# Magnetic wheeled hull inspection crawler

## Who needs it and why
Our crews inspect ship hulls and steel monopiles with divers and rope teams, which is slow and risky. We want a tethered crawler that carries the tools instead. We build and repair our own field equipment.

## What it must do
- Drive and turn on decks, walls and overhead, in air and in sea water down to 60 m (IP68).
- Hold on steel plate of 10 mm or more, under up to 1 mm of coating and fouling, and cross weld beads and single barnacles 3 mm high.
- Work inside and outside piles down to 3.5 m diameter, at any heading.
- Carry 25 kg of tools ahead of the wheels, in every attitude.
- Scan at 45 mm/s or faster.
- Show video ahead and behind.
- Stay put when power fails, and let us haul it in dead.

## What it must fit
- Our surface unit: 48 V DC, 12 A (576 W) and Ethernet, through 60 m of tether with two 6 mm² supply cores.
- Our tool mounts: a 28 mm opening between two M5 screws 50 mm apart.
- Our transport case: 1000 x 800 x 420 mm inside.
- Two people lift it: 55 kg at most, without tether.

## Service
- Crews change a complete wheel drive on deck with hand tools.

## Volume and cost
- 10 a year.
- A premium product. Reliability at sea comes before purchase price, but tooling must suit the small number.

## Making
- Our workshop machines, welds and assembles. Local firms offer castings, sheet work, mouldings, printing, gear cutting, heat treatment, coatings and circuit boards. Catalogue parts are welcome.

---

**What holds it on the steel**

The wall sets the pull. I allow 49.4 kg for the machine, so with 25 kg of tools it weighs 730 N. Wet friction of 0.5 then needs 1460 N of pull just to hang.

One large magnet under the belly is the simple answer. But with wheels 610 mm apart on the outside of a 3.5 m pile, the steel rises 610²/(8 x 1750) = 27 mm between them. A magnet that clears this is useless on flat plate. So the magnets go into the wheels, where the gap hardly changes.

Each 130 mm wheel has a neodymium ring, 125.5 x 90 x 16, between two mild steel pole rings 10 mm wide. A thin, hard nitrile tyre on either side keeps the poles 1.2 mm below the tread. Hub and cover are aluminium and the magnet's sleeve is 316, so they do not short the flux. I estimate 630 N a wheel on 10 mm plate under 1 mm of coating: 0.5 x 4 x 630 = 1260 N, or 1.7 times the weight. With one axle astride a 3 mm weld (390 N a wheel) it is still 1.4 times.

**Keeping four wide wheels flat on a pile**

At 305 mm from the centreline, a surface of 1.75 m radius slopes by asin(305/1750) = 10°. On a rigid axle, a wheel 100 mm across its treads would stand on one edge with the other 17 mm up. So each wheel and its drive form a module that tilts 12° each way on a fore-and-aft pivot. The pivot lies 37 mm above the steel and the tread edges 50 mm to either side, so sideways friction of up to 1 cannot tip a module off its seat. A balance bar with two links makes an axle's modules camber equally and oppositely, as the curve demands. The front axle also rolls 10° each way on the box, so all four wheels touch.

Steered wheels would add four actuators with their seals. I turn by skidding and pay in torque: by estimate 37 N·m at the hardest pressed wheel when wet, and 76 N·m when dry.

The axle frames carry that. Each is two 12 mm arches joined by 5 mm bridges, with dowels for the shear and screws to clamp. The four wheels together take at most 140 N·m, or 2150 N at the treads. At 305 mm that is 660 N·m of yaw, up to half of it through the front roll joint, hence its 84 mm pin and wide flanges.

**A drive that folds**

Climbing needs 730 x 0.065/4 = 12 N·m a wheel. Mounting a 3 mm weld adds 850 x √(65² - 62²)/1000 = 17 on thin paint, 29 in all. A 0.4 N·m motor at 3000 rpm, a 4:1 gearhead and a 100:1 strain wave reducer give 7.5 rpm, or 51 mm/s. At half efficiency the motor gives 80 N·m, and 100 at peak. The reducer is rated at 52 and bears 107 at peak, so it sets the continuous limit. A spring brake of 0.2 N·m on the motor holds 80 N·m at the wheel through 400:1, against the 12 needed.

In line, the 129 mm gearmotor would reach from 208 to 79 mm from the centreline, and to about 66 with its end wall and plug. The balance links hang at 78. Moving the wheels out by the missing 40 mm a side makes the robot 798 wide and fills the case. So the motor lies in a can above the wheel, and three spur gears bring its drive down 108 mm.

The wheel's centre overhangs the output bearing by 56.5 mm. In a dry turn up to 76/0.065 = 1170 N of friction acts at the tread. Fore and aft it tips the bearing with 66 N·m, sideways with 1170 x 0.065 = 76 N·m, so I use one crossed roller bearing, 40 x 65 x 10, to be confirmed against its supplier's rating. Two lip seals with grease between them keep the sea out.

**A box for 6 bar**

At 60 m the lid carries 0.6 x 528 x 203 = 64 kN. Four pillars pass much of it to a brace and four bulkheads. Above the brace 82 mm of the 4 mm wall stands free: 0.6 x 82²/(2 x 4²) = 126 MPa, against 240 MPa yield for 6061-T6.

Milled from solid, the box with its flange starts as 78 kg of aluminium with a pocket over 200 mm deep. A casting needs a pattern for ten a year, and its pores must hold 6 bar. I weld it from laser-cut and bent sheet, then heat treat it to recover the strength. Flange, groove and boss faces are machined afterwards, because welding moves them. The lid closes on an O-ring with 44 M6 screws.

**Nose and wiring**

The tools hang 245 mm ahead of the front arch: 245 N x 0.245 m = 60 N·m at the root. A flat deck alone would be 12 mm deep there, so sloping cheeks are welded on and give it depth.

Sixty metres of 6 mm² cable drop about 4 V at 12 A. That leaves 44 V, and full speed at peak torque needs 41. Four bought servo drives, a computer, converters and a fuse and relay board sit on a tray. One hybrid line with a slack loop runs to each can. The front camera looks out through the tool plate, the rear one through a strap across its arch's window.

**Making ten, and taking them apart**

At this volume I want no hard tooling except the tyre's simple two-part mould. Arches are cut from plate and milled; housings and hubs are turned; gears are hobbed and case-hardened. Bushes are acetal, which runs wet and insulates each module from its frame. Box, frames, modules and wheels each have an anode of their own. Dowel holes are reamed through arches and bridges together, so these plates stay a matched set.

In the reducer both splines are meshed in view and the wave generator enters last. Each module is vacuum tested before fitting. The inner arches go on the box first, then the outer arches and bottom bridges; the modules slide in from the sides, and the lid closes last. A module comes out by two pins, a stop and a link screw, once its can is slid off and its line unplugged.

**Check against the brief**

- **Depth, IP68:** by estimate 135 MPa at most in box and cans, and 0.33 x 0.6 x 88²/3² = 170 in the lid's 3 mm pockets, against 240 at yield; pressure test to come.
- **Adhesion:** 1.7 times the weight on a wet wall, and 1.4 times with one axle astride a 3 mm weld, by estimate, when heading up or down; less when heading across, where the tools' weight also twists the robot round; to be tested. Inside a 3.5 m pile, heading along it, the tread edges carry and the poles lie up to 50²/(2 x 1750) = 0.7 mm further off. The factors for heading across and for inside a pile are to be worked out before release, and the magnets enlarged if they fall short.
- **Piles:** 10° needed, 12° available. The lowest parts clear the steel by about 4 mm even in a 3 m pile, by estimate; to be tested.
- **25 kg in every attitude:** missed. Overhead in air a front wheel must hold (245 x 739 + 485 x 200)/400/2 = 350 N, and on a 3 mm barnacle I count on 300. There, and whenever the rear magnets are off the steel, the limit is 10 kg. Overhead under water, with 25 kg, a front wheel must hold 260 N, a margin of only 15%, to be tested. For 25 kg the front wheels must hold about 350 x 1.4 = 490 N on a barnacle, which takes bigger magnets and, for dry turns, stronger drives and frames, and costs mass, of which only about 3 kg is left with the wheel guards on; or would 10 kg do for you overhead in air?
- **Turning:** 37 N·m when wet lies inside the reducer's 52; 76 N·m when dry needs its peak rating; to be tested.
- **Speed:** met, 51 mm/s against 45.
- **Video:** met, two cameras.
- **Power loss:** the brakes hold. Hauling on dry, locked wheels takes an estimated 4.1 kN, shared by two eyes of 3.9 kN each; to be tested.
- **Supply:** met for data, and for power as long as the computer holds the four drives to 8 A together, which gives 180 N·m against the 140 of a dry turn, and the rest keeps to 4 A: tool 1.5, lamps 0.6, switch and cameras 0.6, and so 1.3 for brakes, computer, drive logic and losses, to be measured; but the tether also needs a pair for the stop button and one to release the brakes from the surface. Has yours both to spare? If not, the stop button must cut the 48 V, which also ends the video, and a dead robot comes in on locked wheels.
- **Tool mount:** met, a 28 mm opening between M5 threads 50 mm apart.
- **Size:** length and width met, about 899 x 718 x 380 mm over tool frame, eyes and line loops, and 410 high on its wheel guards when they lie flat, or 419 with the modules tilted on them, in a case of 1000 x 800 x 420. One millimetre over soft loops proves nothing: the height is to be measured, and the loops tied lower if they touch.
- **Mass:** about 50 kg by my sum of the pieces, 15% over the 43.25 kg I had budgeted, and 52 with the wheel guards on, only 5% under the 55, so not shown until it is weighed.
- **Drive change on deck:** possible with hand tools, but it opens the can's seal on deck; sealing and time to be tested.
- **Cost:** not costed.

Some weak spots stay open. A dry turn exceeds the reducer's continuous rating and loads the frames and the modules' side plates to about 160 MPa, above the 97 MPa they bear in fatigue, so dry turns must stay occasional. The computer counts them: one for each rise of a motor's torque, read from its current, past 0.23 N·m, where at half efficiency a wheel gives 46 N·m and the frames reach those 97 MPa. A drive that loses less gets there sooner, at 60% from 0.19 N·m, and those turns would go uncounted, so the threshold is to be set by measuring a wheel's torque against its motor's current. The number at which frames, side plates and reducers are renewed is missing: it has to be worked out from the plates' fatigue life in sea air, wet turns under water included, and the reducer's life at 76 N·m; if it is too low for your work, these parts must be made stronger. Nothing senses adhesion, so in air it works on a fall-arrest line, whose jerk on the 3.9 kN eyes has yet to be worked out. The magnets cannot be switched off: the robot backs onto the steel and leaves it forwards, nose up, over a non-magnetic wedge. Carried, or changed on deck, a bare wheel can crush a hand against steel, so each then wears a guard, spare drives too. It is a polyethylene block 120 mm long, 100 wide and 45 high, hollowed to the tread so that 30 mm lie under it, and held by a 20 mm strap round the outer tyre. At 30 mm I estimate a pull of 15 N a wheel. A loose module can also lie on a side plate, which keeps the tread 13 mm off and leaves about 50 N; both pulls are to be measured. Four guards weigh 2 kg, and go on and come off on a wooden pallet at the wedge. On them the skids no longer reach the floor to level a module that hangs with its inboard end down. Tilted 12° on its block's inner edge, it stands 67 x cos 12° + 50 x sin 12° - 37 = 39 mm up instead of 30, so the crew pushes each can outward until the block lies flat; to be tried.

The model that follows shows the robot at work, so without guards; they and the wedge are not drawn yet. It lacks the number for renewal and the adhesion factors for heading across and for inside a pile, which must be found before its release, and the bigger magnets and any change for the tether, which wait for your answers.

design.py (build123d, millimetres) builds the pieces and their assembly, and ends with product, the parts list, where each made piece names the folder of its shop programs. Its other words: bodies: what moves as one, the first standing still; joins: how the copies of a body hold; joints: a tree, each at 0 in the pose drawn; stops: copies that meet at the end of a range; loops: pins that close a linkage; couples: gears, screws, belts and cables; rolls: how it runs on the floor; cables: drawn only; order: each copy with the way it comes from, and how far; show: about six seconds of the product at work; along: threaded on before the wire is fixed; carries: the load of its use; yearly: how many are made in a year; spec: the ratings, loads, sizes and flows of such a product; drives: what moves each axis; tools: tool points with their payload; tolerances: datums, sizes and fits that matter, by piece. Part 1 of 4:

FILE: design.py
"""Amphibious hull inspection crawler on four magnetic wheels.

x runs across the robot, the tool frame points to -y, z leaves the steel. A sealed electronics box hangs between two
arched axle frames; the front one rolls on the box. Each frame carries two wheel modules that tilt on low pivots and
are tied together by a balance bar. In each module a gearmotor in the yellow can drives the wheel below it through
three spur gears and a strain wave reducer.
"""
from collections import defaultdict
from dataclasses import dataclass
from math import acos, asin, atan2, copysign, cos, degrees, hypot, pi, radians, sin, tan

from build123d import *


# Duty, with 25 kg of payload (730 N in all); the loads and stresses are calculated:
#   On 10 mm plate a wheel pulls 850 N under 0.2 mm of paint, 630 N under 1 mm, 390 N astride a 3 mm weld under 1 mm, and 300 N on a 3 mm barnacle.
#   It is rated for 1 mm of coating and fouling, and in air works on a fall-arrest line. On a wall, wet friction of 0.5 then holds 1.7 times the weight (2.3 on thin paint).
#   The tool frame carries 25 kg on decks, on walls and under water, where a front wheel holds 260 N overhead. Overhead in air (220 N a front wheel) and off the steel it carries 10 kg.
#   It backs onto the steel and leaves it forwards, nose up both times, over a non-magnetic wedge that opens the magnets' gap.
#   Climbing takes 12 N m a wheel. A skid turn on a wall, with weight and load transfer, takes 37 N m at the hardest pressed wheel when wet,
#   and 76 N m when dry (friction 1); the four wheels together take 140 N m at most. Dry, it loads arches, bridges and side plates to about 160 MPa; wet, to half of that,
#   under the 97 MPa that 6061-T6 bears in fatigue. The inner arches then spring 3 mm of their 5 to the box in front, and 1 of their 2 behind.
#   In a pile of 1.5 m radius, at any heading, the side plates and their bushes clear the steel by 6 mm and the arches' feet by 4.
#   60 m of water (6 bar) loads box, lid and cans to 135 MPa at most. 6061-T6 yields at 240 MPa; box and cans need their heat treatment after welding.
#   Without power it is hauled in at 50 mm/s, by a running bridle through its two swivel eyes (3.9 kN each, in any direction):
#   1.7 kN with the brakes lifted from the surface, 2.4 kN on locked wet wheels and 4.1 kN on dry ones.
#   The box and each frame, module and wheel have an Al-Zn-In anode, which is baser than the alloy and than the poles' zinc. Anodising leaves bare the threads, the countersinks,
#   the seats of screw heads and nuts, and the faces under anodes and poles, so every screw bonds both its pieces. Each piece must read under 1 ohm to its anode.
#   Screws are A4-80 (12.9 in the reducers) and, unless they have a lock nut, set in threadlocker; wet seats get jointing compound. Gears, reducers and the room between the lip seals are packed with grease.

# ---- Layout
WHEELBASE, FRONT_Y = 400, -201.5
REAR_Y = FRONT_Y + WHEELBASE
WHEEL_D, MOTOR_RISE = 130, 108
AXLE_Z = WHEEL_D / 2
MOTOR_Z = AXLE_Z + MOTOR_RISE
PIVOT_X, PIVOT_Z, ROLL_Z = 305, 37, 155
TILT, ROLL = 12, 10  # swing of a module and of the front axle each way
SLIP, PRESS, WELD_GAP, LEAD = 0.04, 0.09, 0.1, 0.5  # spigot play, grip of a bush, gap of a seam, lead-in

# ---- Box
BOX_L, BOX_W, BOX_CUT, BOX_Z, FLANGE_Z = 530, 205, 24, 106, 312
WALL_T, BEND_R, FLOOR_T, SEAM_X = 4, 5, 5, 205  # welded from sheet, as no cutter reaches its floor
LID_L, LID_W, LID_R, LID_T, FLANGE_T = 566, 240, 50, 10, 8
LID_Z = FLANGE_Z + FLANGE_T
LID_PITCH_X, LID_PITCH_Y, LID_ROW_X, LID_ROW_Y, LID_CORNER = 33.3, 34.6, 274, 111, (261, 98.5)
OPENING, LID_SEAL = (514, 189, 33), (528, 203, 36)  # length, width, corner radius
LID_CORD, LID_GROOVE_W, LID_GROOVE_H = 3.53, 4.8, 2.7  # AS568 cord
LID_POCKET_H, LID_RIB, LID_POCKET_X, LID_POCKET_Y = 7, 12, 256, 94
PORT_Z, PORT_PITCH, PORT_D, LINE_D = 279, 48, 20.3, 16.3  # for M20 and M16 glands
PORT_XS = [(k - 1.5) * PORT_PITCH for k in range(4)]
TETHER_D, SENSOR_D, SENSOR_X = 20.3, 10.2, 72  # rear ports
BULKHEAD_XS, BULKHEAD_T = (-156, -52, 52, 156), 4
FIT_GAP, TAB_Y, TAB_L, TAB_H, TAB_PLAY = 0.15, 50, 20, 3, 0.4  # plates in the bent wall, which is open at the rear and is clamped round them; bulkheads in the brace
BRACE_Z, BRACE_T, BRACE_BAR, BULKHEAD_POST = 226, 4, 16, 24
END_RIB_Z, END_RIB_W, BRACE_END_W = 166, 26, 30
BOSS_D, BOSS_T, BOSS_NECK_D, BOSS_NECK, BOSS_PILOT, BOSS_RECESS, BOSS_PCD = 96, 2, 82, 18, 56, 12, 70
PAD_D, PAD_NECK_D, PAD_NECK, STAY_AT = 24, 16, 20, (172, 124)  # blind pads: two beside floor and bulkheads stay the rear arch, one carries the box's anode
BOX_ANODE_D, BOX_ANODE_T = 40, 8
DUMP, DUMP_FOOT, DUMP_PITCH, DUMP_X = (25.4, 38, 12), 2, 30, 245.5  # dump resistor, SOT-227, on the brace's end
TRAY_L, TRAY_W, TRAY_T, TRAY_SLOT_Y, TRAY_SLOT = 464, 170, 1.5, 70, (60, 16)
TRAY_WINDOW = (26, 54, 6)  # between the units
TRAY_Z = BRACE_Z + BRACE_T
PILLAR_AF, PILLAR_STUD = 10, 6
PROBE, PROBE_GAP = (24, 10, 4), 6  # leak probe, and its distance from a weld's root
PILLAR_H = LID_Z - TRAY_Z - TRAY_T
UNIT_L, UNIT_W, UNIT_FOOT, UNIT_HOLE = 64, 62, 3, (27, 26)  # base of each bought electronics unit
DRIVE_X, UNIT_X, UNIT_Y, IMU_Y, IMU_HOLE = 198, 104, 40, -68, 16
BOARD_L, BOARD_W, BOARD_T, BOARD_RISE, BOARD_HOLE = 84, 110, 1.6, 6.5, (37, 50)
UNIT_H, SOCKET_ROW, SOCKET_RANK, SOCKET_H = 20, 54, 16, 7
PLUG_X, DRIVE_PLUG_YS = 35, (8, -14)  # connectors of the distribution board
PLUGS = {"Tether connector": (0, 47), "Logic converter": (PLUG_X, 32), "Brake converter": (PLUG_X, -36),
         "Ethernet switch": (-PLUG_X, 30), "Computer": (-PLUG_X, -36), "Lower probes": (-14, -49), "Upper probes": (-24, -49),
         "Brake release": (12, -50), "Lamps": (-10.5, -8), "Tool": (0, -8), "Dump resistor": (26, 2.7)}

# ---- Axle frames; y counts outward from an axle's wheels
ARCH_T, ARCH_Y, ARCH_EDGE = 12, 82, 1
ARCH_TOP, ARCH_UNDER, ARCH_FLAT, ARCH_TIP, ARCH_FOOT = 223, 78, 102, 329, PIVOT_Z - 12
ARCH_BACK, ARCH_BELLY = ((226, 170), (322, 97)), ((281, ARCH_FOOT + 2), (190, 57))
ARCH_NOTCH = (114, 73)  # where the belly leaves the bottom bridge's seat
# The arches' pockets leave rims that widen toward the bridges, as a skid turn's bending does, and a rib across the rear stays
TIP_POCKET = [(272, 43), (279, 50), (322, 50), (322, 89), (275, 127)]
STOP_POCKET = [(238, 66), *TIP_POCKET, (234, 146), (234, 118), (257, 112), (243, 87)]
LINTEL_POCKET = [(5, 192), (63, 192), (63, 209), (5, 209)]
ARCH_POCKETS = {
    "front outer": ([(69, 118), (104, 116), (150, 98), (210, 68), *TIP_POCKET, (215, 162), (150, 190), (100, 203), (69, 203)], LINTEL_POCKET),
    "front inner": ([(76, 178), (80, 136), (102, 117), (150, 97), (201, 78), (211, 92), (229, 114), (229, 154), (150, 193), (104, 205), (104, 178)], STOP_POCKET),
    "rear inner": ([(190, 92), (208, 92), (229, 116), (229, 142), (186, 164), (194, 124)], STOP_POCKET),
    "rear outer": ([(74, 115), (104, 112), (150, 92), (210, 65), *TIP_POCKET, (212, 170), (150, 197), (100, 208), (70, 208)], LINTEL_POCKET)}
REAR_OPENING = [(16, 94), (100, 94), (158, 86), (152, 124), (150, 184), (104, 205), (104, 177), (73, 177), (73, 209), (32, 209), (32, 193), (47, 170), (47, 140), (36, 119), (16, 110)]  # behind the box
ARCH_POCKET_H, ARCH_CABLE_D = 10.5, 56
WINDOW, WINDOW_Z = (118, 68, 12), 144  # behind the tool plate
SPARE_HOLES, SPARE_HOLES_AT, SIDE_HOLE_D, SIDE_HOLE_AT = (55, 30), (-116, 144), 11, (182, 150)  # behind the tool frame
BRIDGE_W, TOP_T, BOTTOM_T, BRIDGE_PITCH, BRIDGE_POCKET_H = 188, 5, 5, 47, 3.5
DOWEL_D, DOWEL_L, SMALL_DOWEL_D, SMALL_DOWEL_L = 6, 16, 4, 12  # ISO 2338
UNDER_PITCH, INNER_DOWEL_X, OUTER_DOWEL_X = 19, 36, 84  # holes of the bottom bridge; dowels of the top one
BRIDGE_XS = [k * BRIDGE_PITCH for k in range(-2, 3)]
UNDER_XS, UNDER_DOWEL_XS = ([k * UNDER_PITCH for k in steps] for steps in ((-4, -3, 0, 3, 4), (-5, -2, 2, 5)))
BRIDGE_POCKETS = ([(16, 0), (90, -54), (90, 54)], [(0, 10), (58, 50), (-58, 50)])
WAIST_X, WAIST_END_X, WAIST_Y, DIAMOND, ANODE_AT = 36, 68, 60, (28, 66), (28, -62)  # bottom bridge
BLOCK_L, BLOCK_W, BLOCK_H, BLOCK_PITCH, BLOCK_ZS = 28, 24, 44, 14, (8, 21)
BLOCK_X = ARCH_FLAT - BLOCK_L / 2
HANDLE_L, HANDLE_T, HANDLE_BAR, HANDLE_Y, HANDLE_PITCH, HANDLE_EDGE = 200, 20, 13, 72.5, 48, 3
FRONT_HANDLE, REAR_HANDLE = (88, 39), (82, 14)  # height, and height of the lower bar
HANDLE_CROSS_Z, HANDLE_SEAT = 20, 23
HANDLE_POCKET = (32, 28, 9)  # behind each cross hole
CAP_L, CAP_W, CAP_T, CAP_PITCH = 48, 18, 5, 16
PIN_D, BUSH_D, BUSH_FLANGE_D, BUSH_PLAY = 16, 20, 28, 0.3
PIN_WASHER_D, PIN_WASHER_T, PIN_WASHER_SPIGOT, PIN_RECESS_D, PIN_RECESS = 24, 1.5, 2.4, 25, 4
PIN_END, PIN_AF, PIN_FLAT_L, PIN_HOLLOW = 3, 14, 4, (8, 10)
CLIP_GROOVE_D, CLIP_GROOVE_W, CLIP_D, CLIP_T, CLIP_MOUTH = 12, 1.35, 23, 1.3, 10.2  # DIN 6799 size 12
STOP_AT, STOP_D, STOP_L = (228, 88), 12, 11.5  # tilt stop, below the box so that a driver reaches it
ROLL_D, ROLL_BUSH_D, ROLL_BUSH_FLANGE_D, ROLL_BUSH_T, ROLL_FLANGE_T, ROLL_BORE = 84, 88, 100, 2, 5, 50
THRUST_T, ROLL_PLAY, PILOT_PLAY, ROLL_LUG_W, ROLL_LUG_R, ROLL_STOP_R = 3, 0.3, 0.15, 28, 64, 57
ROLL_L = THRUST_T + ARCH_T + ROLL_BUSH_T + ROLL_PLAY
ROLL_STOP_ANGLE = ROLL + degrees(asin((ROLL_LUG_W / 2 + 6.5) / ROLL_STOP_R))
BAR_D, BAR_R, BAR_X, BAR_Y, BAR_Z, BAR_ARM, BAR_END = 14, 21, 64, 64, 123, 73, 10
SADDLE_L, SADDLE_T, SADDLE_X, SADDLE_PITCH, SADDLE_CAP_H, BAR_PLAY = 34, 16, 34, 24, 10, 0.3
BAR_COLLAR_D, BAR_COLLAR_W, BAR_COLLAR_PITCH, BAR_COLLAR_SLIT, BAR_COLLAR_SEAT = 30, 11, 22, 1, 4  # two-piece shaft collar
BALL_D, BALL_W, EYE_D, EYE_W, LUG_Z = 12.7, 14, 20, 6.5, 68  # M6 ball link
LINK_X = BAR_X + BAR_D / 2 + BALL_W / 2
LINK_L = hypot(BAR_ARM - BAR_Y, BAR_Z - LUG_Z)

# ---- Tool frame
DECK_W, DECK_L, DECK_T, DECK_BAR, DECK_Z = 208, 265, 12, 10, 210
DECK_RING_Y, DECK_RING_D, DECK_RING_BORE, DECK_RING_PITCH, DECK_XS = 245, 42, 28, 50, (-70, -24, 24, 70)
CHEEK_T, CHEEK_SLOPE, CHEEK_W, CHEEK_TIP, CHEEK_SCREWS = 8, 22, 131, 24, (28, 86)
CHEEK_WINDOW, CHEEK_HOLE, CHEEK_PIN = [(8, 17), (92, 17), (92, 81), (49, 162), (8, 149)], (22, 188, 26), (27, 165)
POST_X, POST_W, POST_Y, POST_T, POST_TOP, POST_HEAD, POST_HEAD_T, POST_PITCH = 196, 17, 23, 24, 208, (-5, 40), 5, 19
PLATE_L, PLATE_H, PLATE_T, TOOL_HOLES = 160, 96, 6, (120, 80)
SHELF_W, SHELF_T, SHELF_RISE, SHELF_SCREW_X, SHELF_PITCH = 32, 8, 20, 66, 28
CAMERA_RISE, CAMERA_D, CAMERA_L, STRAP_W = 4, 28, 70, 40
EYE_BOLT_AT = (67, 98)  # in the rear arch's rim, over the bottom bridge

# ---- Wheel module; x as on the right side
SIDE_Y, SIDE_T, SIDE_FOOT = 68, 10, PIVOT_Z - BUSH_FLANGE_D / 2
SIDE_OUTLINE = [(329, SIDE_FOOT, 18), (329, 84, 25), (262, 138, 60), (228, 150, 40), (130, 150, 8), (130, 62, 8), (281, 62, 20), (281, SIDE_FOOT, 18)]
SIDE_WINDOWS = ([(147, 70), (202, 75), (202, 142), (147, 142), (147, 132), (138, 128), (138, 92), (147, 88)],
                [(224, 107), (280, 75), (295, 54), (320, 54), (320, 80), (258, 130), (227, 142), (210, 142), (210, 108)])
CASE_D, CASE_PCD, JOINT_BORE, JOINT_RING, PILOT_H, PILOT_WALL = 98, 88, 72, 75, 2, 3
CORD, GROOVE_W, GROOVE_H = 2, 2.6, 1.5  # O-rings of the module
GEAR_PLATE_X, GEAR_PLATE_T, GEAR_WING_ZS, WING_W = 134, 10, (16, 75), 16
GEAR_RECESS, GEAR_POCKET_H, COVER_SEAL_R, COVER_SIDE_Y, COVER_DOWEL, COVER_SCREW = 4, 5.5, 33, 42, 16, 11
SKID_R, SKID_T, SKID_ANGLE, ANODE_D, ANODE_T, WHEEL_ANODE_D, WHEEL_ANODE_T = 51, 5, 44, 32, 7, 24, 6
COVER_H, COVER_FLANGE_T, COVER_R, COVER_WALL = 28, 4, 33.5, 3
MODULE, GEAR_TEETH, IDLER_TEETH, FACE_W, GEAR_HUB_D, GEAR_HUB_L, BACKLASH = 1, 53, 55, 4, 16, 6, 0.08
GEAR_BORE, KEY_W, KEY_L, KEY_SEAT = 8, 2, 8, 1.2  # DIN 6885 key
GEAR_L = FACE_W + GEAR_HUB_L
SHAFT_COLLAR = 3  # the input shaft's two shoulders
IDLER_GAP = 5  # between the idler's teeth and the cover's bearing
SMALL_BEARING, INPUT_BEARING = (8, 16, 5), (10, 19, 5)  # 688 and 6800: bore, outside, width
COLLAR_D, COLLAR_L, GRUB_AT = 102, 14, 4.5
COLLAR_SPIGOT_D, COLLAR_SPIGOT_L, COLLAR_BORE = 97, 17, 86
CAN_MOUTH_L, CAN_SEAL_BORE, CAN_LEAD, CAN_PLAY = 8, 94, (0.6, 2), 0.15  # the stepped bore that seals, and its lead-in
CAN_D, CAN_AF, CAN_L, CAN_FLANGE_D, CAN_FLANGE_L, CAN_FLAT_AT, CAN_RUNOUT = 100, 80, 184, 104, 18, 20, 4
CAN_ROOM, CAN_ROOM_R, CAN_CAP_SPIGOT, CAN_CAP_T = 75, 15.5, 5, 3  # the room's corners stay inside the sealing bore
CAN_CAP_L, CAN_END_D, CAN_BOSS_D, CAN_BOSS_H, CAN_BOSS_AT = 10, 78, 32, 4, 167
GEARHEAD_D, GEARHEAD_L, GEARHEAD_PILOT, GEARHEAD_PCD, GEARHEAD_RATIO = 42, 41, 28, 35, 4
MOTOR_D, MOTOR_L, BRAKE_D, BRAKE_L, ENCODER_L = 60, 46, 40, 28, 14
SPOOL_L, SPOOL_D, SPOOL_FLANGE_T = 64, 76, 6
SPLINE_PLATE_T, SPLINE_WING_ZS = 10, (9, 31)
REDUCER_RATIO, SPLINE_D, SPLINE_T, SPLINE_PILOT, SPLINE_PILOT_H, SPLINE_PCD = 100, 70, 7.5, 54, 3, 62  # strain wave set, size 20
SPLINE_SEAT, SPLINE_LAND, SPLINE_RECESS = 3, 5.5, 6.5  # its rim's depth in the plate, the housing's tapped shoulder, the plate's room for the screw heads
SPLINE_FACE = SPLINE_T - SPLINE_SEAT
FLEX_D, FLEX_L, FLEX_BOSS_D, FLEX_BOSS_T, FLEX_BORE, FLEX_PCD = 51, 21.5, 32, 3, 16, 24
HOUSING_D, HOUSING_WAIST_D, HOUSING_FLANGE_T, HOUSING_PCD = 80, 75, 4, 72.5
ROLLER_BORE, ROLLER_D, ROLLER_W, CLAMP_T, CLAMP_SPIGOT = 40, 65, 10, 4, 2  # crossed roller bearing RB4010
TRACK_D, TRACK_L, SEAL_D, SEAL_W, SEAL_CAP_T, SEAL_SPIGOT_L = 45, 24, 58, 7, 5, 6  # DIN 3760 seals
CLAMP_GAP = 0.5  # behind the seal cap and the wheel cover, so that their screws clamp the bearing and the magnet pack at any tolerance
HOUSING_L = FLEX_L + CLAMP_T + ROLLER_W + SEAL_SPIGOT_L - CLAMP_GAP
HUB_PCD, HUB_PILOT, SPACER_D, SPACER_BORE, SPACER_L, SPACER_HOLE_D, SHAFT_RECESS = 34, 26, 43, 23, 48, 4.5, 14
TYRE_W, TYRE_T, POLE_W, MAGNET_W, WHEEL_CAP_T = 32, 2.5, 10, 16, 4
POLE_DROP, SLEEVE_DROP, SLEEVE_T, POTTING = 1.2, 0.2, 0.75, 0.1  # poles under the tread, sleeve under the poles, resin round the magnet
RING_BORE, HUB_WEB_T, WHEEL_WALL, RIM_WALL, DRAIN_D, DRAIN_PCD = 90, 6, 2.5, 3, 12, 68
WHEEL_PCD, WHEEL_HOLE_D = 76, 47
POLE_RELIEF = (15, 9)  # radial and axial legs of the corner that carries least flux
PACK_PLAY, CONE_GAP = 0.2, 0.4  # of the magnet pack on the hub's barrel, and over its cone
POLE_D = WHEEL_D - 2 * POLE_DROP
SLEEVE_D = POLE_D - 2 * SLEEVE_DROP
MAGNET_D = SLEEVE_D - 2 * (SLEEVE_T + POTTING)
RIM_D = WHEEL_D - 2 * TYRE_T
STACK_W = 2 * POLE_W + MAGNET_W
WHEEL_X = PIVOT_X - STACK_W / 2 - TYRE_W  # a tread's edge lies a third further from the pivot than the steel does, so a module seats on a pile at any friction up to 1

# Stations along a module
COVER_X = GEAR_PLATE_X - COVER_H
SPOOL_X = GEAR_PLATE_X + GEAR_PLATE_T
GEARHEAD_X = SPOOL_X - GEAR_RECESS
CAN_X = SPOOL_X + COLLAR_L
SPLINE_PLATE_X = SPOOL_X + SPOOL_L
HOUSING_X = SPLINE_PLATE_X + SPLINE_PLATE_T
ROLLER_X = HOUSING_X + FLEX_L + CLAMP_T
TRACK_X = ROLLER_X + ROLLER_W
WEB_X = TRACK_X + TRACK_L + SPACER_L
WHEEL_COVER_X = WHEEL_X + TYRE_W + STACK_W
HUB_LIP = WEB_X + HUB_WEB_T + CLAMP_GAP - WHEEL_COVER_X
INPUT_X = GEAR_PLATE_X - GEAR_L
INPUT_BEARING_X = GEAR_PLATE_X + 4
WAVE_X, WAVE_L = HOUSING_X - 1, 10

# ---- Standard threads and heads
PITCH = {3: 0.5, 4: 0.7, 5: 0.8, 6: 1, 8: 1.25}
CLEARANCE = {3: 3.4, 4: 4.5, 5: 5.5, 6: 6.6, 8: 9, 10: 11}
CAP_HEAD = {3: 5.5, 4: 7, 5: 8.5, 6: 10, 8: 13}
KEY_AF = {3: 2.5, 4: 3, 5: 4, 6: 5, 8: 6}
UP, DOWN, RIGHT, LEFT, BACK, FORE = (0, 0, 1), (0, 0, -1), (1, 0, 0), (-1, 0, 0), (0, 1, 0), (0, -1, 0)
BASE = (Align.CENTER, Align.CENTER, Align.MIN)


def at(point, z_dir=UP, x_dir=None):
    """A place with its z axis along z_dir."""
    return Plane(origin=point, z_dir=z_dir, x_dir=x_dir or (BACK if abs(z_dir[0]) > 0.99 else RIGHT)).location


def polar(d, angles, x=0, y=0):
    return [(x + d / 2 * cos(radians(a)), y + d / 2 * sin(radians(a))) for a in angles]


def circle(d, count, start=0):
    return polar(d, [start + 360 * k / count for k in range(count)])


def on(points, z):
    return [(x, y, z) for x, y in points]


def outline(corners, plane=Plane.XY, radius=0):
    """A sketch through corners (x, y) or (x, y, size): a positive size rounds that corner, a negative one chamfers it."""
    runs = []
    for k, corner in enumerate(corners):
        here, size = Vector(corner[:2]), corner[2] if len(corner) > 2 else radius
        back, on_ = ((Vector(corners[j % len(corners)][:2]) - here).normalized() for j in (k - 1, k + 1))
        half = acos(max(-1, min(1, back.dot(on_)))) / 2
        reach = size / tan(half) if size > 0 else -size
        middle = here + (back + on_).normalized() * (size / sin(half) - size) if size > 0 else None
        runs.append((here + back * reach, middle, here + on_ * reach))
    with BuildSketch(plane) as sketch:
        with BuildLine():
            for (start, middle, end), (following, _, _) in zip(runs, runs[1:] + runs[:1]):
                if middle is not None:
                    ThreePointArc(start, middle, end)
                elif (end - start).length > 1e-6:
                    Line(start, end)
                if (following - end).length > 1e-6:
                    Line(end, following)
        make_face()
    return sketch.sketch


def turn(piece, profile):
    """Revolves a half section of (diameter, z) corners about z."""
    piece.section = outline([(d / 2, *rest) for d, *rest in profile], Plane.XZ)
    revolve(piece.section, Axis.Z)


@dataclass(frozen=True)
class HoleForm:
    """d and depth: the drilled size. thread, pitch, thread_depth: its tap. sink: the diameter of a 90 degree countersink."""
    d: float
    depth: float
    through: bool = True
    thread: float = 0
    pitch: float = 0
    thread_depth: float = 0
    sink: float = 0
    counter_d: float = 0
    counter_depth: float = 0
    reamed: bool = False
    flat: bool = False

    def cutter(self):
        r = (self.thread or self.d) / 2
        mouth = [(self.sink / 2, 0), (r, r - self.sink / 2)] if self.sink else [(r, 0)]
        if self.counter_d:
            mouth = [(self.counter_d / 2, 0), (self.counter_d / 2, -self.counter_depth), (r, -self.counter_depth)]
        end = [(r, -self.depth), (0, -self.depth)]
        if not self.through and not self.flat:
            end = [(r, -self.thread_depth), (self.d / 2, -self.thread_depth)] if self.thread else []
            end += [(self.d / 2, -self.depth), (0, -self.depth - 0.3 * self.d)]
        return Solid.revolve(Face(Wire.make_polygon([(x, 0, z) for x, z in [(0, 0), *mouth, *end]])), 360, Axis.Z)


def plain(d, thickness):
    return HoleForm(d, thickness)


def clear(m, thickness):
    return HoleForm(CLEARANCE[m], thickness)


def sunk(m, thickness):
    return HoleForm(CLEARANCE[m], thickness, sink=round(2.24 * m + 0.1, 1))  # ISO 10642 head


def counterbored(m, thickness, depth):
    return HoleForm(CLEARANCE[m], thickness, counter_d=CAP_HEAD[m] + 1, counter_depth=depth)  # ISO 4762 head


def tapped(m, thickness, pitch=0):
    pitch = pitch or PITCH[m]
    return HoleForm(m - pitch, thickness, thread=m, pitch=pitch, thread_depth=thickness)


def blind(m, depth):
    return HoleForm(m - PITCH[m], depth + 2.5 * PITCH[m], False, m, PITCH[m], depth)


def reamed(d, thickness):
    return HoleForm(d, thickness, sink=d + 2 * LEAD, reamed=True)


def dowel_seat(d, depth):
    return HoleForm(d, depth + 1, False, sink=d + 2 * LEAD, reamed=True)


def drill(piece, form, points, out=UP):
    """Holes of one form, entering at points of a face that looks toward out."""
    if not hasattr(piece, "holes"):
        piece.holes, piece.undrilled = [], piece.part
    piece.holes += [(form, Vector(p), Vector(out).normalized()) for p in points]
    with Locations(*[Plane(origin=p, z_dir=out).location for p in points]):
        add(form.cutter(), mode=Mode.SUBTRACT)


def seat(piece, d, depth, points, out=UP):
    """A bored seat with its lead-in."""
    piece.seats = getattr(piece, "seats", []) + [(d, depth, Vector(p), Vector(out)) for p in points]
    with Locations(*[Plane(origin=p, z_dir=out).location for p in points]):
        add(HoleForm(d, depth, sink=d + 2 * LEAD).cutter(), mode=Mode.SUBTRACT)


def done(piece):
    """The solid, with the features that its programs are written from."""
    part = piece.part
    part.features = lambda: {name: getattr(piece, name, None) for name in ("holes", "undrilled", "seats", "section")}
    return part


# ================================================================ Box
LID_SCREWS = ([(k * LID_PITCH_X, s * LID_ROW_Y) for s in (-1, 1) for k in range(-7, 8)]
              + [(s * LID_ROW_X, k * LID_PITCH_Y) for s in (-1, 1) for k in range(-2, 3)]
              + [(s * LID_CORNER[0], t * LID_CORNER[1]) for s in (-1, 1) for t in (-1, 1)])
CORNERS = [(s, t) for t in (-1, 1) for s in (1, -1)]
STAYS = [(s * STAY_AT[0], STAY_AT[1]) for s in (-1, 1)]
DUMP_SCREWS = [(DUMP_X, s * DUMP_PITCH / 2) for s in (-1, 1)]
BRACE_SCREWS = [(x, 0) for x in BULKHEAD_XS] + DUMP_SCREWS
WALL_H = FLANGE_Z - BOX_Z


def corner_port(s, t):
    """Middle of a cut corner's outer face, and its normal."""
    return Vector(s * (BOX_L - BOX_CUT) / 2, t * (BOX_W - BOX_CUT) / 2, PORT_Z), Vector(s, t, 0).normalized()


def box_section(inset):
    x, y, cut = BOX_L / 2 - inset, BOX_W / 2 - inset, BOX_CUT - inset * (2 - 2 ** 0.5)
    half = [(x - cut, -y), (x, cut - y), (x, y - cut), (x - cut, y)]
    return outline(half + [(-u, -v) for u, v in half], radius=BEND_R + WALL_T - inset)


def bays(end, bar):
    """From and to of each bay between the bulkheads."""
    lows = [-end] + [x + bar / 2 for x in BULKHEAD_XS]
    return list(zip(lows, [x - bar / 2 for x in BULKHEAD_XS] + [end]))


def make_box_wall():
    with BuildPart() as wall:
        extrude(box_section(0), WALL_H)
        extrude(box_section(WALL_T), WALL_H, mode=Mode.SUBTRACT)
        with Locations((0, BOX_W / 2, 0)):
            Box(2 * SEAM_X, 4 * WALL_T, WALL_H, align=BASE, mode=Mode.SUBTRACT)
        with BuildSketch(Plane.XZ):
            with Locations((0, ROLL_Z - BOX_Z)):
                Circle(BOSS_NECK_D / 2 + WELD_GAP)
            with Locations(*[(x, PORT_Z - BOX_Z) for x in PORT_XS]):
                Circle(PORT_D / 2)
        extrude(amount=BOX_W, mode=Mode.SUBTRACT)
        for point, out in (corner_port(*corner) for corner in CORNERS):
            drill(wall, plain(LINE_D + 0.2, WALL_T), [point - Vector(0, 0, BOX_Z)], out)
    return done(wall)


def make_rear_plate():
    with BuildPart() as plate:
        with BuildSketch():
            Rectangle(2 * SEAM_X, WALL_H, align=(Align.CENTER, Align.MIN))
            for x, z, d in ((0, ROLL_Z, BOSS_NECK_D + 2 * WELD_GAP), (0, PORT_Z, TETHER_D), (-SENSOR_X, PORT_Z, SENSOR_D), (SENSOR_X, PORT_Z, SENSOR_D),
                            *((x, z, PAD_NECK_D + 2 * WELD_GAP) for x, z in STAYS)):
                with Locations((x, z - BOX_Z)):
                    Circle(d / 2, mode=Mode.SUBTRACT)
        extrude(amount=WALL_T)
    return done(plate)


def make_box_floor():
    with BuildPart() as floor:
        with BuildSketch():
            add(box_section(WALL_T + FIT_GAP))
            Circle(PAD_NECK_D / 2 + WELD_GAP, mode=Mode.SUBTRACT)  # for the anode's pad
        extrude(amount=FLOOR_T)
    return done(floor)


def seal_line(outward):
    with BuildSketch() as sketch:
        RectangleRounded(LID_SEAL[0] + 2 * outward, LID_SEAL[1] + 2 * outward, LID_SEAL[2] + outward)
    return sketch.sketch


def make_box_flange():
    """Its face and groove are milled after welding, from the brace as datum, so that the pillars meet the lid."""
    with BuildPart() as flange:
        with BuildSketch():
            RectangleRounded(LID_L, LID_W, LID_R)
            RectangleRounded(*OPENING, mode=Mode.SUBTRACT)
        extrude(amount=FLANGE_T)
        with BuildSketch(Plane.XY.offset(FLANGE_T)):  # O-ring groove
            add(seal_line(LID_GROOVE_W / 2))
            add(seal_line(-LID_GROOVE_W / 2), mode=Mode.SUBTRACT)
        extrude(amount=-LID_GROOVE_H, mode=Mode.SUBTRACT)
        drill(flange, clear(6, FLANGE_T), on(LID_SCREWS, FLANGE_T))
    return done(flange)


def make_bulkhead():
    width, height = BOX_W - 2 * (WALL_T + FIT_GAP), BRACE_Z - BOX_Z - FLOOR_T
    with BuildPart() as bulkhead:
        with BuildSketch():
            chamfer(Rectangle(width, height).vertices(), 6)
            window = (width - BULKHEAD_POST) / 2 - BRACE_BAR
            with GridLocations(window + BULKHEAD_POST, 0, 2, 1):
                RectangleRounded(window, height - 2 * BRACE_BAR, 24, mode=Mode.SUBTRACT)
            with Locations((0, height / 2)):
                Circle(3, mode=Mode.SUBTRACT)  # clears the tap and the pillar's stud
                with GridLocations(2 * TAB_Y, 0, 2, 1):
                    Rectangle(TAB_L, 2 * TAB_H)
        extrude(amount=BULKHEAD_T)
    return done(bulkhead)


def make_wall_brace():
    with BuildPart() as brace:
        with BuildSketch():
            add(box_section(WALL_T + FIT_GAP))
            for low, high in bays(BOX_L / 2 - WALL_T - BRACE_END_W, BRACE_BAR):
                with Locations(((low + high) / 2, 0)):
                    RectangleRounded(high - low, BOX_W - 2 * (WALL_T + BRACE_BAR), 14, mode=Mode.SUBTRACT)
            with Locations(*[(x, s * TAB_Y) for x in BULKHEAD_XS for s in (-1, 1)]):
                Rectangle(BULKHEAD_T + TAB_PLAY, TAB_L + TAB_PLAY, mode=Mode.SUBTRACT)
        extrude(amount=BRACE_T)
        drill(brace, tapped(4, BRACE_T), on(BRACE_SCREWS, BRACE_T))
    return done(brace)


def make_end_rib():
    """Halves the free span of an end wall against 6 bar of water. It is tacked on a gauge block that stands on the floor."""
    with BuildPart() as rib:
        with BuildSketch():
            add(box_section(WALL_T + FIT_GAP))
            with Locations((BOX_L / 2 - WALL_T, 0)):
                Rectangle(END_RIB_W, BOX_W, align=(Align.MAX, Align.CENTER), mode=Mode.INTERSECT)
        extrude(amount=BRACE_T)
    return done(rib)


BOSS_SCREWS, BOSS_DOWELS = circle(BOSS_PCD, 6, 30), circle(BOSS_PCD, 2)


def make_axle_boss():
    """Face, pilot and holes are cut in the welded and heat-treated box, both bosses square to its flange and in line."""
    floor = BOSS_T - BOSS_RECESS
    with BuildPart() as boss:
        turn(boss, [(0, -BOSS_NECK), (BOSS_NECK_D, -BOSS_NECK, -1), (BOSS_NECK_D, 0), (BOSS_D, 0), (BOSS_D, BOSS_T, -LEAD),
                    (BOSS_PILOT, BOSS_T, -LEAD), (BOSS_PILOT, floor), (0, floor)])
        drill(boss, blind(6, 12), on(BOSS_SCREWS, BOSS_T))
        drill(boss, dowel_seat(DOWEL_D, DOWEL_L / 2), on(BOSS_DOWELS, BOSS_T))
        drill(boss, tapped(12, BOSS_NECK + floor, 1.5), [(0, 0, floor)])  # M12 x 1.5 gland
    return done(boss)


def make_wall_pad():
    """Its hole is blind, so the wall stays shut. Face and hole are cut in the welded box; on the rear wall, in one plane with the axle boss."""
    with BuildPart() as pad:
        turn(pad, [(0, -PAD_NECK), (PAD_NECK_D, -PAD_NECK, -1), (PAD_NECK_D, 0), (PAD_D, 0), (PAD_D, BOSS_T, -LEAD), (0, BOSS_T)])
        drill(pad, blind(6, 15), [(0, 0, BOSS_T)])
    return done(pad)


def make_lid():
    """Drawn underside up."""
    with BuildPart() as lid:
        with BuildSketch():
            RectangleRounded(LID_L, LID_W, LID_R)
        extrude(amount=LID_T)
        with BuildSketch(Plane.XY.offset(LID_T)):  # pockets between the ribs that the pillars carry
            for low, high in bays(LID_POCKET_X, LID_RIB):
                with Locations(*[((low + high) / 2, s * (LID_POCKET_Y + LID_RIB / 2) / 2) for s in (-1, 1)]):
                    RectangleRounded(high - low, LID_POCKET_Y - LID_RIB / 2, 18)
        extrude(amount=-LID_POCKET_H, mode=Mode.SUBTRACT)
        drill(lid, clear(6, LID_T), on(LID_SCREWS, LID_T))
    return done(lid)


UNIT_PLACES = [(s * x, t * UNIT_Y) for x in (DRIVE_X, UNIT_X) for s, t in CORNERS]
UNIT_SCREWS = [(x + s * UNIT_HOLE[0], y + s * UNIT_HOLE[1]) for x, y in UNIT_PLACES for s in (-1, 1)] + [(s * IMU_HOLE, IMU_Y) for s in (-1, 1)]
BOARD_SCREWS = [(s * BOARD_HOLE[0], t * BOARD_HOLE[1]) for s, t in CORNERS]


def make_tray():
    with BuildPart() as tray:
        with BuildSketch():
            RectangleRounded(TRAY_L, TRAY_W, 12)
            with Locations((0, TRAY_SLOT_Y)):
                SlotOverall(*TRAY_SLOT, mode=Mode.SUBTRACT)
            RectangleRounded(BOARD_L - 14, BOARD_W - 26, 12, mode=Mode.SUBTRACT)
            with GridLocations(DRIVE_X + UNIT_X, 2 * UNIT_Y, 2, 2):
                RectangleRounded(*TRAY_WINDOW, mode=Mode.SUBTRACT)
            with Locations(*[(x, 0) for x in BULKHEAD_XS]):
                Circle(CLEARANCE[4] / 2, mode=Mode.SUBTRACT)
        extrude(amount=TRAY_T)
        drill(tray, plain(4.2, TRAY_T), on(UNIT_SCREWS + BOARD_SCREWS, TRAY_T))  # self-clinching M3 nuts and standoffs
    return done(tray)


def make_pillar():
    with BuildPart() as pillar:
        turn(pillar, [(0, -PILLAR_STUD), (4, -PILLAR_STUD, -0.4), (4, -1.5), (3, -1.5), (3, 0), (15, 0), (15, PILLAR_H, -1.5), (0, PILLAR_H)])
        with BuildSketch(Plane.XY.offset(-PILLAR_STUD)):
            RegularPolygon(PILLAR_AF / 2, 6, major_radius=False)
        extrude(amount=PILLAR_H + PILLAR_STUD, mode=Mode.INTERSECT)
    return done(pillar)


def make_distribution_board():
    with BuildPart() as board:
        with BuildSketch():
            Rectangle(BOARD_L, BOARD_W)
            with Locations(*BOARD_SCREWS):
                Circle(1.6, mode=Mode.SUBTRACT)
        extrude(amount=BOARD_T)
    return done(board)


# ================================================================ Axle frames
STOP_R = hypot(PIVOT_X - STOP_AT[0], STOP_AT[1] - PIVOT_Z)
STOP_ANGLE = degrees(atan2(STOP_AT[1] - PIVOT_Z, STOP_AT[0] - PIVOT_X))
TOOL_SCREWS = [(k * TOOL_HOLES[0] / 2, s * TOOL_HOLES[1] / 2) for s in (-1, 1) for k in (-1, 0, 1)]
STRAP_SCREWS = [(x, z) for x, z in TOOL_SCREWS if x == 0]
ROLL_STOPS = polar(2 * ROLL_STOP_R, (90 - ROLL_STOP_ANGLE, 90 + ROLL_STOP_ANGLE), 0, ROLL_Z)
BLOCK_SCREWS = [(s * BLOCK_X, ARCH_TOP - BLOCK_H + z) for s in (-1, 1) for z in BLOCK_ZS]
EYE_BOLTS = [(s * EYE_BOLT_AT[0], EYE_BOLT_AT[1]) for s in (-1, 1)]
CHEEK_ROOT = (DECK_W / 2, DECK_Z + 1)


def on_cheek(along, up):
    """x and z of a point of the right cheek, from its lower inner edge."""
    slope = radians(CHEEK_SLOPE)
    return CHEEK_ROOT[0] + along * cos(slope) + up * sin(slope), CHEEK_ROOT[1] - along * sin(slope) + up * cos(slope)


NOSE_SCREWS = [(x, DECK_Z + DECK_T / 2) for x in DECK_XS] + [(s * x, z) for s in (-1, 1) for x, z in (on_cheek(a, CHEEK_T / 2) for a in CHEEK_SCREWS)]


def arch(front, outer):
    """One of the four arch plates, drawn flat with its pocketed rear face up. It is faced to thickness, which sets the end play of its pivots."""
    with BuildPart() as plate:
        with BuildSketch():
            with BuildLine():
                Line((0, ARCH_TOP), (ARCH_FLAT, ARCH_TOP))
                ThreePointArc((ARCH_FLAT, ARCH_TOP), *ARCH_BACK)
                RadiusArc(ARCH_BACK[1], (ARCH_TIP, ARCH_BACK[1][1] - 17), 24)
                Line((ARCH_TIP, ARCH_BACK[1][1] - 17), (ARCH_TIP, ARCH_FOOT + 4))
                RadiusArc((ARCH_TIP, ARCH_FOOT + 4), (ARCH_TIP - 4, ARCH_FOOT), 4)
                Polyline((ARCH_TIP - 4, ARCH_FOOT), (ARCH_BELLY[0][0] + 6, ARCH_FOOT), ARCH_BELLY[0])
                ThreePointArc(*ARCH_BELLY, ARCH_NOTCH)
                TangentArc((ARCH_FLAT, ARCH_UNDER), ARCH_NOTCH, tangent=RIGHT)
                Line((ARCH_FLAT, ARCH_UNDER), (0, ARCH_UNDER))
                mirror(about=Plane.YZ)
            make_face()
        extrude(amount=ARCH_T)
        chamfer(plate.edges().filter_by(Plane.XY), ARCH_EDGE)
        with BuildSketch():
            if outer:
                with Locations((0, WINDOW_Z)):
                    RectangleRounded(*WINDOW)
            else:
                for s in (-1, 1):  # slots for the tilt stops
                    swing = [(s * x, z) for x, z in polar(2 * STOP_R, (STOP_ANGLE - TILT, STOP_ANGLE, STOP_ANGLE + TILT), PIVOT_X, PIVOT_Z)]
                    SlotArc(Edge.make_three_point_arc(*swing), STOP_D + 0.4)
                if not front:  # cable way
                    with Locations((0, ROLL_Z)):
                        Circle(ARCH_CABLE_D / 2)
                    for s in (-1, 1):
                        add(outline([(s * x, z) for x, z in REAR_OPENING], radius=7))
        extrude(amount=ARCH_T, dir=UP, mode=Mode.SUBTRACT)
        for s in (-1, 1):
            for pocket in ARCH_POCKETS[f"{'front' if front else 'rear'} {'outer' if outer else 'inner'}"]:
                extrude(outline([(s * x, z) for x, z in pocket], Plane.XY.offset(ARCH_T), 7), ARCH_POCKET_H, dir=DOWN, mode=Mode.SUBTRACT)
        if front and not outer:
            seat(plate, ROLL_BUSH_D, ARCH_T, [(0, ROLL_Z, ARCH_T)])
        drill(plate, reamed(PIN_D, ARCH_T), [(s * PIVOT_X, PIVOT_Z, ARCH_T) for s in (-1, 1)])
        drill(plate, tapped(5, ARCH_T), [(s * PIVOT_X + t * CAP_PITCH, PIVOT_Z, ARCH_T) for s, t in CORNERS])
        drill(plate, blind(4, 8.5), [(x, ARCH_TOP, ARCH_T / 2) for x in BRIDGE_XS], BACK)
        drill(plate, blind(4, 8.5), [(x, ARCH_UNDER, ARCH_T / 2) for x in UNDER_XS], FORE)
        drill(plate, dowel_seat(DOWEL_D, DOWEL_L - BOTTOM_T), [(x, ARCH_UNDER, ARCH_T / 2) for x in UNDER_DOWEL_XS], FORE)
        drill(plate, dowel_seat(SMALL_DOWEL_D, SMALL_DOWEL_L - TOP_T), [(s * (OUTER_DOWEL_X if outer else INNER_DOWEL_X), ARCH_TOP, ARCH_T / 2) for s in (-1, 1)], BACK)
        if outer:
            drill(plate, tapped(6, ARCH_T), [(x, WINDOW_Z + z, ARCH_T) for x, z in (TOOL_SCREWS if front else STRAP_SCREWS)])
            if front:
                drill(plate, sunk(4, ARCH_T), on(NOSE_SCREWS, ARCH_T))
                drill(plate, clear(4, ARCH_T - ARCH_POCKET_H), [(SPARE_HOLES_AT[0] + s * SPARE_HOLES[0] / 2, SPARE_HOLES_AT[1] + t * SPARE_HOLES[1] / 2, 0) for s, t in CORNERS], DOWN)
                drill(plate, plain(SIDE_HOLE_D, ARCH_T - ARCH_POCKET_H), [(s * SIDE_HOLE_AT[0], SIDE_HOLE_AT[1], 0) for s in (-1, 1)], DOWN)
            else:
                drill(plate, clear(10, ARCH_T), on(EYE_BOLTS, ARCH_T))
        elif front:
            drill(plate, sunk(5, ARCH_T), on(BLOCK_SCREWS, ARCH_T))
            drill(plate, tapped(8, ARCH_T), on(ROLL_STOPS, ARCH_T))
        else:
            drill(plate, sunk(5, ARCH_T), on(BLOCK_SCREWS, 0), DOWN)
            drill(plate, sunk(6, ARCH_T), on(STAYS, ARCH_T))
            drill(plate, clear(6, ARCH_T), [(x, ROLL_Z + z, ARCH_T) for x, z in BOSS_SCREWS])
            drill(plate, reamed(DOWEL_D + 0.02, ARCH_T), [(x, ROLL_Z + z, 0) for x, z in BOSS_DOWELS], DOWN)
    return done(plate)


def make_front_outer_arch():
    return arch(True, True)


def make_front_inner_arch():
    return arch(True, False)


def make_rear_inner_arch():
    return arch(False, False)


def make_rear_outer_arch():
    return arch(False, True)


BRIDGE_SCREWS, UNDER_SCREWS, UNDER_DOWELS = ([(x, s * (ARCH_Y + ARCH_T / 2)) for s in (-1, 1) for x in xs] for xs in (BRIDGE_XS, UNDER_XS, UNDER_DOWEL_XS))
TOP_DOWELS = [(s * x, t * (ARCH_Y + ARCH_T / 2)) for t, x in ((-1, INNER_DOWEL_X), (1, OUTER_DOWEL_X)) for s in (-1, 1)]
BLOCK_TOP_SCREWS = [(s * BLOCK_X + t * BLOCK_PITCH / 2, BLOCK_W / 2 - ARCH_Y) for s, t in CORNERS]
HANDLE_XS = [k * HANDLE_PITCH for k in (-1, 0, 1)]
SADDLE_SCREWS = [(s * SADDLE_X, BAR_Y + t * SADDLE_PITCH / 2) for s, t in CORNERS]


def make_top_bridge():
    with BuildPart() as bridge:
        with BuildSketch():
            RectangleRounded(2 * ARCH_FLAT, BRIDGE_W, 2)
        extrude(amount=TOP_T)
        for s in (-1, 1):
            for pocket in BRIDGE_POCKETS:
                extrude(outline([(s * x, s * y) for x, y in pocket], Plane.XY.offset(TOP_T), 4.5), BRIDGE_POCKET_H, dir=DOWN, mode=Mode.SUBTRACT)
        drill(bridge, sunk(4, TOP_T), on(BRIDGE_SCREWS + BLOCK_TOP_SCREWS, TOP_T))
        drill(bridge, reamed(SMALL_DOWEL_D + 0.02, TOP_T), on(TOP_DOWELS, 0), DOWN)
        drill(bridge, clear(6, TOP_T), [(x, HANDLE_Y, TOP_T) for x in HANDLE_XS])
    return done(bridge)


def make_bottom_bridge():
    """Drawn underside up. The waist lets the links, their screws and the gear covers swing past; eight dowels, reamed together with the arches, take a skid turn's shear, and the screws between them clamp."""
    side = [(ARCH_FLAT, -BRIDGE_W / 2, 2), (ARCH_FLAT, -WAIST_Y, 4), (WAIST_END_X, -WAIST_Y, 8), (WAIST_X, 0, 40),
            (WAIST_END_X, WAIST_Y, 8), (ARCH_FLAT, WAIST_Y, 4), (ARCH_FLAT, BRIDGE_W / 2, 2)]
    with BuildPart() as bridge:
        extrude(outline(side + [(-x, -y, r) for x, y, r in side]), BOTTOM_T)
        extrude(outline([(DIAMOND[0], 0, 25), (0, DIAMOND[1], 7), (-DIAMOND[0], 0, 25), (0, -DIAMOND[1], 7)]), BOTTOM_T, mode=Mode.SUBTRACT)
        drill(bridge, sunk(4, BOTTOM_T), on(UNDER_SCREWS, BOTTOM_T))
        drill(bridge, reamed(DOWEL_D + 0.02, BOTTOM_T), on(UNDER_DOWELS, 0), DOWN)
        drill(bridge, tapped(5, BOTTOM_T), on(SADDLE_SCREWS + [ANODE_AT], BOTTOM_T))
    return done(bridge)


def make_corner_block():
    with BuildPart() as block:
        with BuildSketch():
            RectangleRounded(BLOCK_L, BLOCK_H, 2, align=(Align.CENTER, Align.MIN))
        extrude(amount=BLOCK_W)
        drill(block, blind(5, 10), [(0, z, BLOCK_W) for z in BLOCK_ZS])
        drill(block, blind(4, 8.5), [(s * BLOCK_PITCH / 2, BLOCK_H, BLOCK_W / 2) for s in (-1, 1)], BACK)
    return done(block)


def handle(height, bar, front):
    with BuildPart() as grip:
        extrude(outline([(-HANDLE_L / 2, 0, 4), (HANDLE_L / 2, 0, 4), (HANDLE_L / 2, height, 20), (-HANDLE_L / 2, height, 20)]), HANDLE_T)
        with BuildSketch():
            with Locations((0, bar)):
                RectangleRounded(HANDLE_L - 2 * HANDLE_BAR, height - bar - HANDLE_BAR, 9, align=(Align.CENTER, Align.MIN))
        extrude(amount=HANDLE_T, mode=Mode.SUBTRACT)
        fillet(grip.edges().filter_by(Plane.XY), HANDLE_EDGE)
        if front:
            with BuildSketch():
                with Locations(*[(x, HANDLE_CROSS_Z) for x in PORT_XS]):
                    RectangleRounded(*HANDLE_POCKET[:2], 8.5)
            extrude(amount=HANDLE_POCKET[2], mode=Mode.SUBTRACT)
            drill(grip, counterbored(6, HANDLE_T - HANDLE_POCKET[2], 7), [(x, HANDLE_CROSS_Z, HANDLE_T) for x in PORT_XS])
            drill(grip, HoleForm(CAP_HEAD[6] + 1, height - HANDLE_SEAT, through=False, flat=True), [(x, height, HANDLE_T / 2) for x in HANDLE_XS], BACK)
            drill(grip, clear(6, HANDLE_SEAT), [(x, 0, HANDLE_T / 2) for x in HANDLE_XS], FORE)
        else:
            drill(grip, tapped(6, bar), [(x, 0, HANDLE_T / 2) for x in HANDLE_XS], FORE)
    return done(grip)


def make_front_handle():
    return handle(*FRONT_HANDLE, True)


def make_rear_handle():
    return handle(*REAR_HANDLE, False)


def make_pivot_cap():
    with BuildPart() as cap:
        with BuildSketch():
            RectangleRounded(CAP_L, CAP_W, 2)
        extrude(amount=CAP_T)
        drill(cap, sunk(5, CAP_T), [(k * CAP_PITCH, 0, CAP_T) for k in (-1, 0, 1)])
    return done(cap)


PIN_Y = SIDE_Y + PIN_RECESS - PIN_WASHER_T - BUSH_PLAY
PIN_L = ARCH_Y + ARCH_T - PIN_Y

def make_pivot_pin():
    """Screwed to its cap by its two flats, it goes in from outside. Its clip lies inside the side plate, so that both arches share the wheel's traction."""
    d, end = PIN_D - SLIP, -CLIP_GROOVE_W - PIN_END
    with BuildPart() as pin:
        turn(pin, [(0, end), (d, end, -1), (d, -CLIP_GROOVE_W), (CLIP_GROOVE_D, -CLIP_GROOVE_W), (CLIP_GROOVE_D, 0), (d, 0), (d, PIN_L, -LEAD), (0, PIN_L)])
        with Locations(*[(s * (PIN_AF + PIN_D) / 2, 0, PIN_L - PIN_FLAT_L) for s in (-1, 1)]):
            Box(PIN_D, PIN_D, PIN_FLAT_L, align=BASE, mode=Mode.SUBTRACT)
        drill(pin, blind(5, 9), [(0, 0, PIN_L)])
        drill(pin, HoleForm(*PIN_HOLLOW, through=False), [(0, 0, end)], DOWN)
    return done(pin)


def flanged_bush(bore, d, length, flange_d, flange_t):
    with BuildPart() as bush:
        turn(bush, [(bore, -length, -0.3), (d + PRESS, -length, -LEAD), (d + PRESS, 0), (flange_d, 0), (flange_d, flange_t), (bore, flange_t, -LEAD)])
    return done(bush)


def make_pivot_bush():
    return flanged_bush(PIN_D + 0.2, BUSH_D, SIDE_T - PIN_RECESS - PIN_WASHER_SPIGOT - 0.2, BUSH_FLANGE_D, ARCH_Y - SIDE_Y - SIDE_T - BUSH_PLAY)


def make_pivot_washer():
    """Its spigot keeps it in the side plate, and bears on the pin beside the bush."""
    return flanged_bush(PIN_D + 0.2, BUSH_D, PIN_WASHER_SPIGOT, PIN_WASHER_D, PIN_WASHER_T)


def make_roll_bush():
    return flanged_bush(ROLL_D + 0.35, ROLL_BUSH_D, ARCH_T - 0.2, ROLL_BUSH_FLANGE_D, ROLL_BUSH_T)


def make_thrust_ring():
    with BuildPart() as ring:
        turn(ring, [(ROLL_D + 0.4, 0), (BOSS_D, 0), (BOSS_D, THRUST_T, -LEAD), (ROLL_D + 0.4, THRUST_T, -LEAD)])
    return done(ring)


def make_roll_pin():
    top = ROLL_L + ROLL_FLANGE_T
    with BuildPart() as pin:
        turn(pin, [(ROLL_BORE, -4), (BOSS_PILOT - PILOT_PLAY, -4, -LEAD), (BOSS_PILOT - PILOT_PLAY, 0), (ROLL_D, 0, -1), (ROLL_D, ROLL_L),
                   (2 * ROLL_LUG_R, ROLL_L), (2 * ROLL_LUG_R, top), (ROLL_BORE, top, -1)])
        with BuildSketch(Plane.XY.offset(-4)) as flange:
            Circle(BOSS_D / 2)
            Rectangle(ROLL_LUG_W, ROLL_LUG_R - 2, align=(Align.CENTER, Align.MIN))  # stop lug
            fillet(flange.vertices().filter_by_position(Axis.Y, BOSS_D / 2 - 4, BOSS_D / 2), 4.5)
        extrude(amount=top + 4, mode=Mode.INTERSECT)
        drill(pin, counterbored(6, top, 6.5), on(BOSS_SCREWS, top))
        drill(pin, dowel_seat(DOWEL_D + 0.02, DOWEL_L / 2 + 1), on(BOSS_DOWELS[:1], 0), DOWN)
    return done(pin)


def make_stop_sleeve():
    with BuildPart() as sleeve:
        turn(sleeve, [(5.5, 0), (STOP_D, 0), (STOP_D, STOP_L, -LEAD), (9, STOP_L), (9, 4.5), (5.5, 4.5)])
    return done(sleeve)


def make_balance_bar():
    with BuildPart() as bar:
        with BuildLine() as path:
            FilletPolyline((-BAR_X, -BAR_ARM - BAR_END), (-BAR_X, 0), (BAR_X, 0), (BAR_X, -BAR_ARM - BAR_END), radius=BAR_R)
        with BuildSketch(Plane(origin=(-BAR_X, -BAR_ARM - BAR_END, 0), z_dir=BACK)):
            Circle(BAR_D / 2)
        sweep(path=path.line)
        for s in (-1, 1):
            drill(bar, plain(6.2, BAR_D), [(s * (BAR_X + BAR_D / 2), -BAR_ARM, 0)], (s, 0, 0))
    return done(bar)


def saddle(height):
    """Half of a split bearing block for the balance bar."""
    with BuildPart() as block:
        with BuildSketch():
            Rectangle(SADDLE_L, height, align=(Align.CENTER, Align.MIN))
            Circle((BAR_D + BAR_PLAY) / 2, mode=Mode.SUBTRACT)
        extrude(amount=SADDLE_T)
        drill(block, clear(5, height), [(s * SADDLE_PITCH / 2, height, SADDLE_T / 2) for s in (-1, 1)], BACK)
    return done(block)


def make_bar_saddle():
    return saddle(BAR_Z - ARCH_UNDER)


def make_saddle_cap():
    return saddle(SADDLE_CAP_H)


# ================================================================ Tool frame
def make_deck():
    """y runs forward from the arch."""
    with BuildPart() as deck:
        with BuildSketch() as frame:
            RectangleRounded(DECK_W, DECK_L, 2, align=(Align.CENTER, Align.MIN))
            with Locations((0, DECK_BAR + 6)):
                RectangleRounded(DECK_W - 2 * DECK_BAR, DECK_L - 2 * DECK_BAR - 6, 4.5, align=(Align.CENTER, Align.MIN), mode=Mode.SUBTRACT)
            with Locations((0, DECK_RING_Y)):
                SlotCenterToCenter(DECK_RING_PITCH, 14)
                with Locations((0, 0)):
                    Rectangle(DECK_RING_PITCH + 14, DECK_L - DECK_RING_Y, align=(Align.CENTER, Align.MIN))
                Circle(DECK_RING_D / 2 - 1.5)
                Circle(DECK_RING_BORE / 2, mode=Mode.SUBTRACT)
            inside = [v for v in frame.vertices() if abs(abs(v.Y - DECK_RING_Y) - 7) < 0.01 and abs(v.X) < 22 or abs(v.Y - DECK_L + DECK_BAR) < 0.01 and abs(v.X) < 40]
            fillet(inside, 4.5)
        extrude(amount=DECK_T)
        drill(deck, tapped(5, DECK_T), [(s * DECK_RING_PITCH / 2, DECK_RING_Y, DECK_T) for s in (-1, 1)])
        drill(deck, blind(4, 10), [(x, 0, DECK_T / 2) for x in DECK_XS], FORE)
    return done(deck)


POST_ALONG = (POST_X + POST_W / 2 - on_cheek(0, CHEEK_T)[0]) / cos(radians(CHEEK_SLOPE))
POST_SCREWS = (POST_Y + 6, POST_Y + POST_T - 6)


def make_cheek():
    """x runs down the slope, y forward from the arch. Turned over, it serves the other side."""
    with BuildPart() as cheek:
        extrude(outline([(0, 0), (CHEEK_W, 0, 2), (CHEEK_W, CHEEK_TIP, 4), (2, DECK_L - 2), (0, DECK_L - 2)]), CHEEK_T)
        extrude(outline(CHEEK_WINDOW, radius=4.5), CHEEK_T, mode=Mode.SUBTRACT)
        with Locations(CHEEK_HOLE[:2]):
            Cylinder(CHEEK_HOLE[2] / 2, CHEEK_T, align=BASE, mode=Mode.SUBTRACT)
        drill(cheek, clear(4, CHEEK_T), on([CHEEK_PIN] + [(POST_ALONG, y) for y in POST_SCREWS], CHEEK_T))
        drill(cheek, blind(4, 10), [(a, 0, CHEEK_T / 2) for a in CHEEK_SCREWS], FORE)
    return done(cheek)


def make_lamp_post():
    """Drawn on its side, with x from the left side of its leg and y from its head's top face; the foot has the cheek's slope."""
    foot = on_cheek(POST_ALONG, CHEEK_T)[1] - POST_TOP
    fall = POST_W / 2 * tan(radians(CHEEK_SLOPE))
    with BuildPart() as post:
        extrude(outline([(POST_HEAD[0], 0), (POST_HEAD[0], -POST_HEAD_T), (0, -POST_HEAD_T, 4.2), (0, foot + fall), (POST_W, foot - fall),
                         (POST_W, -POST_HEAD_T, 6), (POST_HEAD[1], -POST_HEAD_T), (POST_HEAD[1], 0)]), POST_T)
        drill(post, blind(4, 10), [(POST_W / 2, foot, POST_Y + POST_T - y) for y in POST_SCREWS], (-sin(radians(CHEEK_SLOPE)), -cos(radians(CHEEK_SLOPE)), 0))
        drill(post, blind(4, 6), [(POST_W / 2, 0, POST_T / 2)], BACK)
        drill(post, tapped(4, POST_HEAD_T), [(POST_W / 2 + POST_PITCH, 0, POST_T / 2)], BACK)
    return done(post)


SHELF_SCREWS = [(s * SHELF_SCREW_X, t * SHELF_RISE) for s, t in CORNERS]
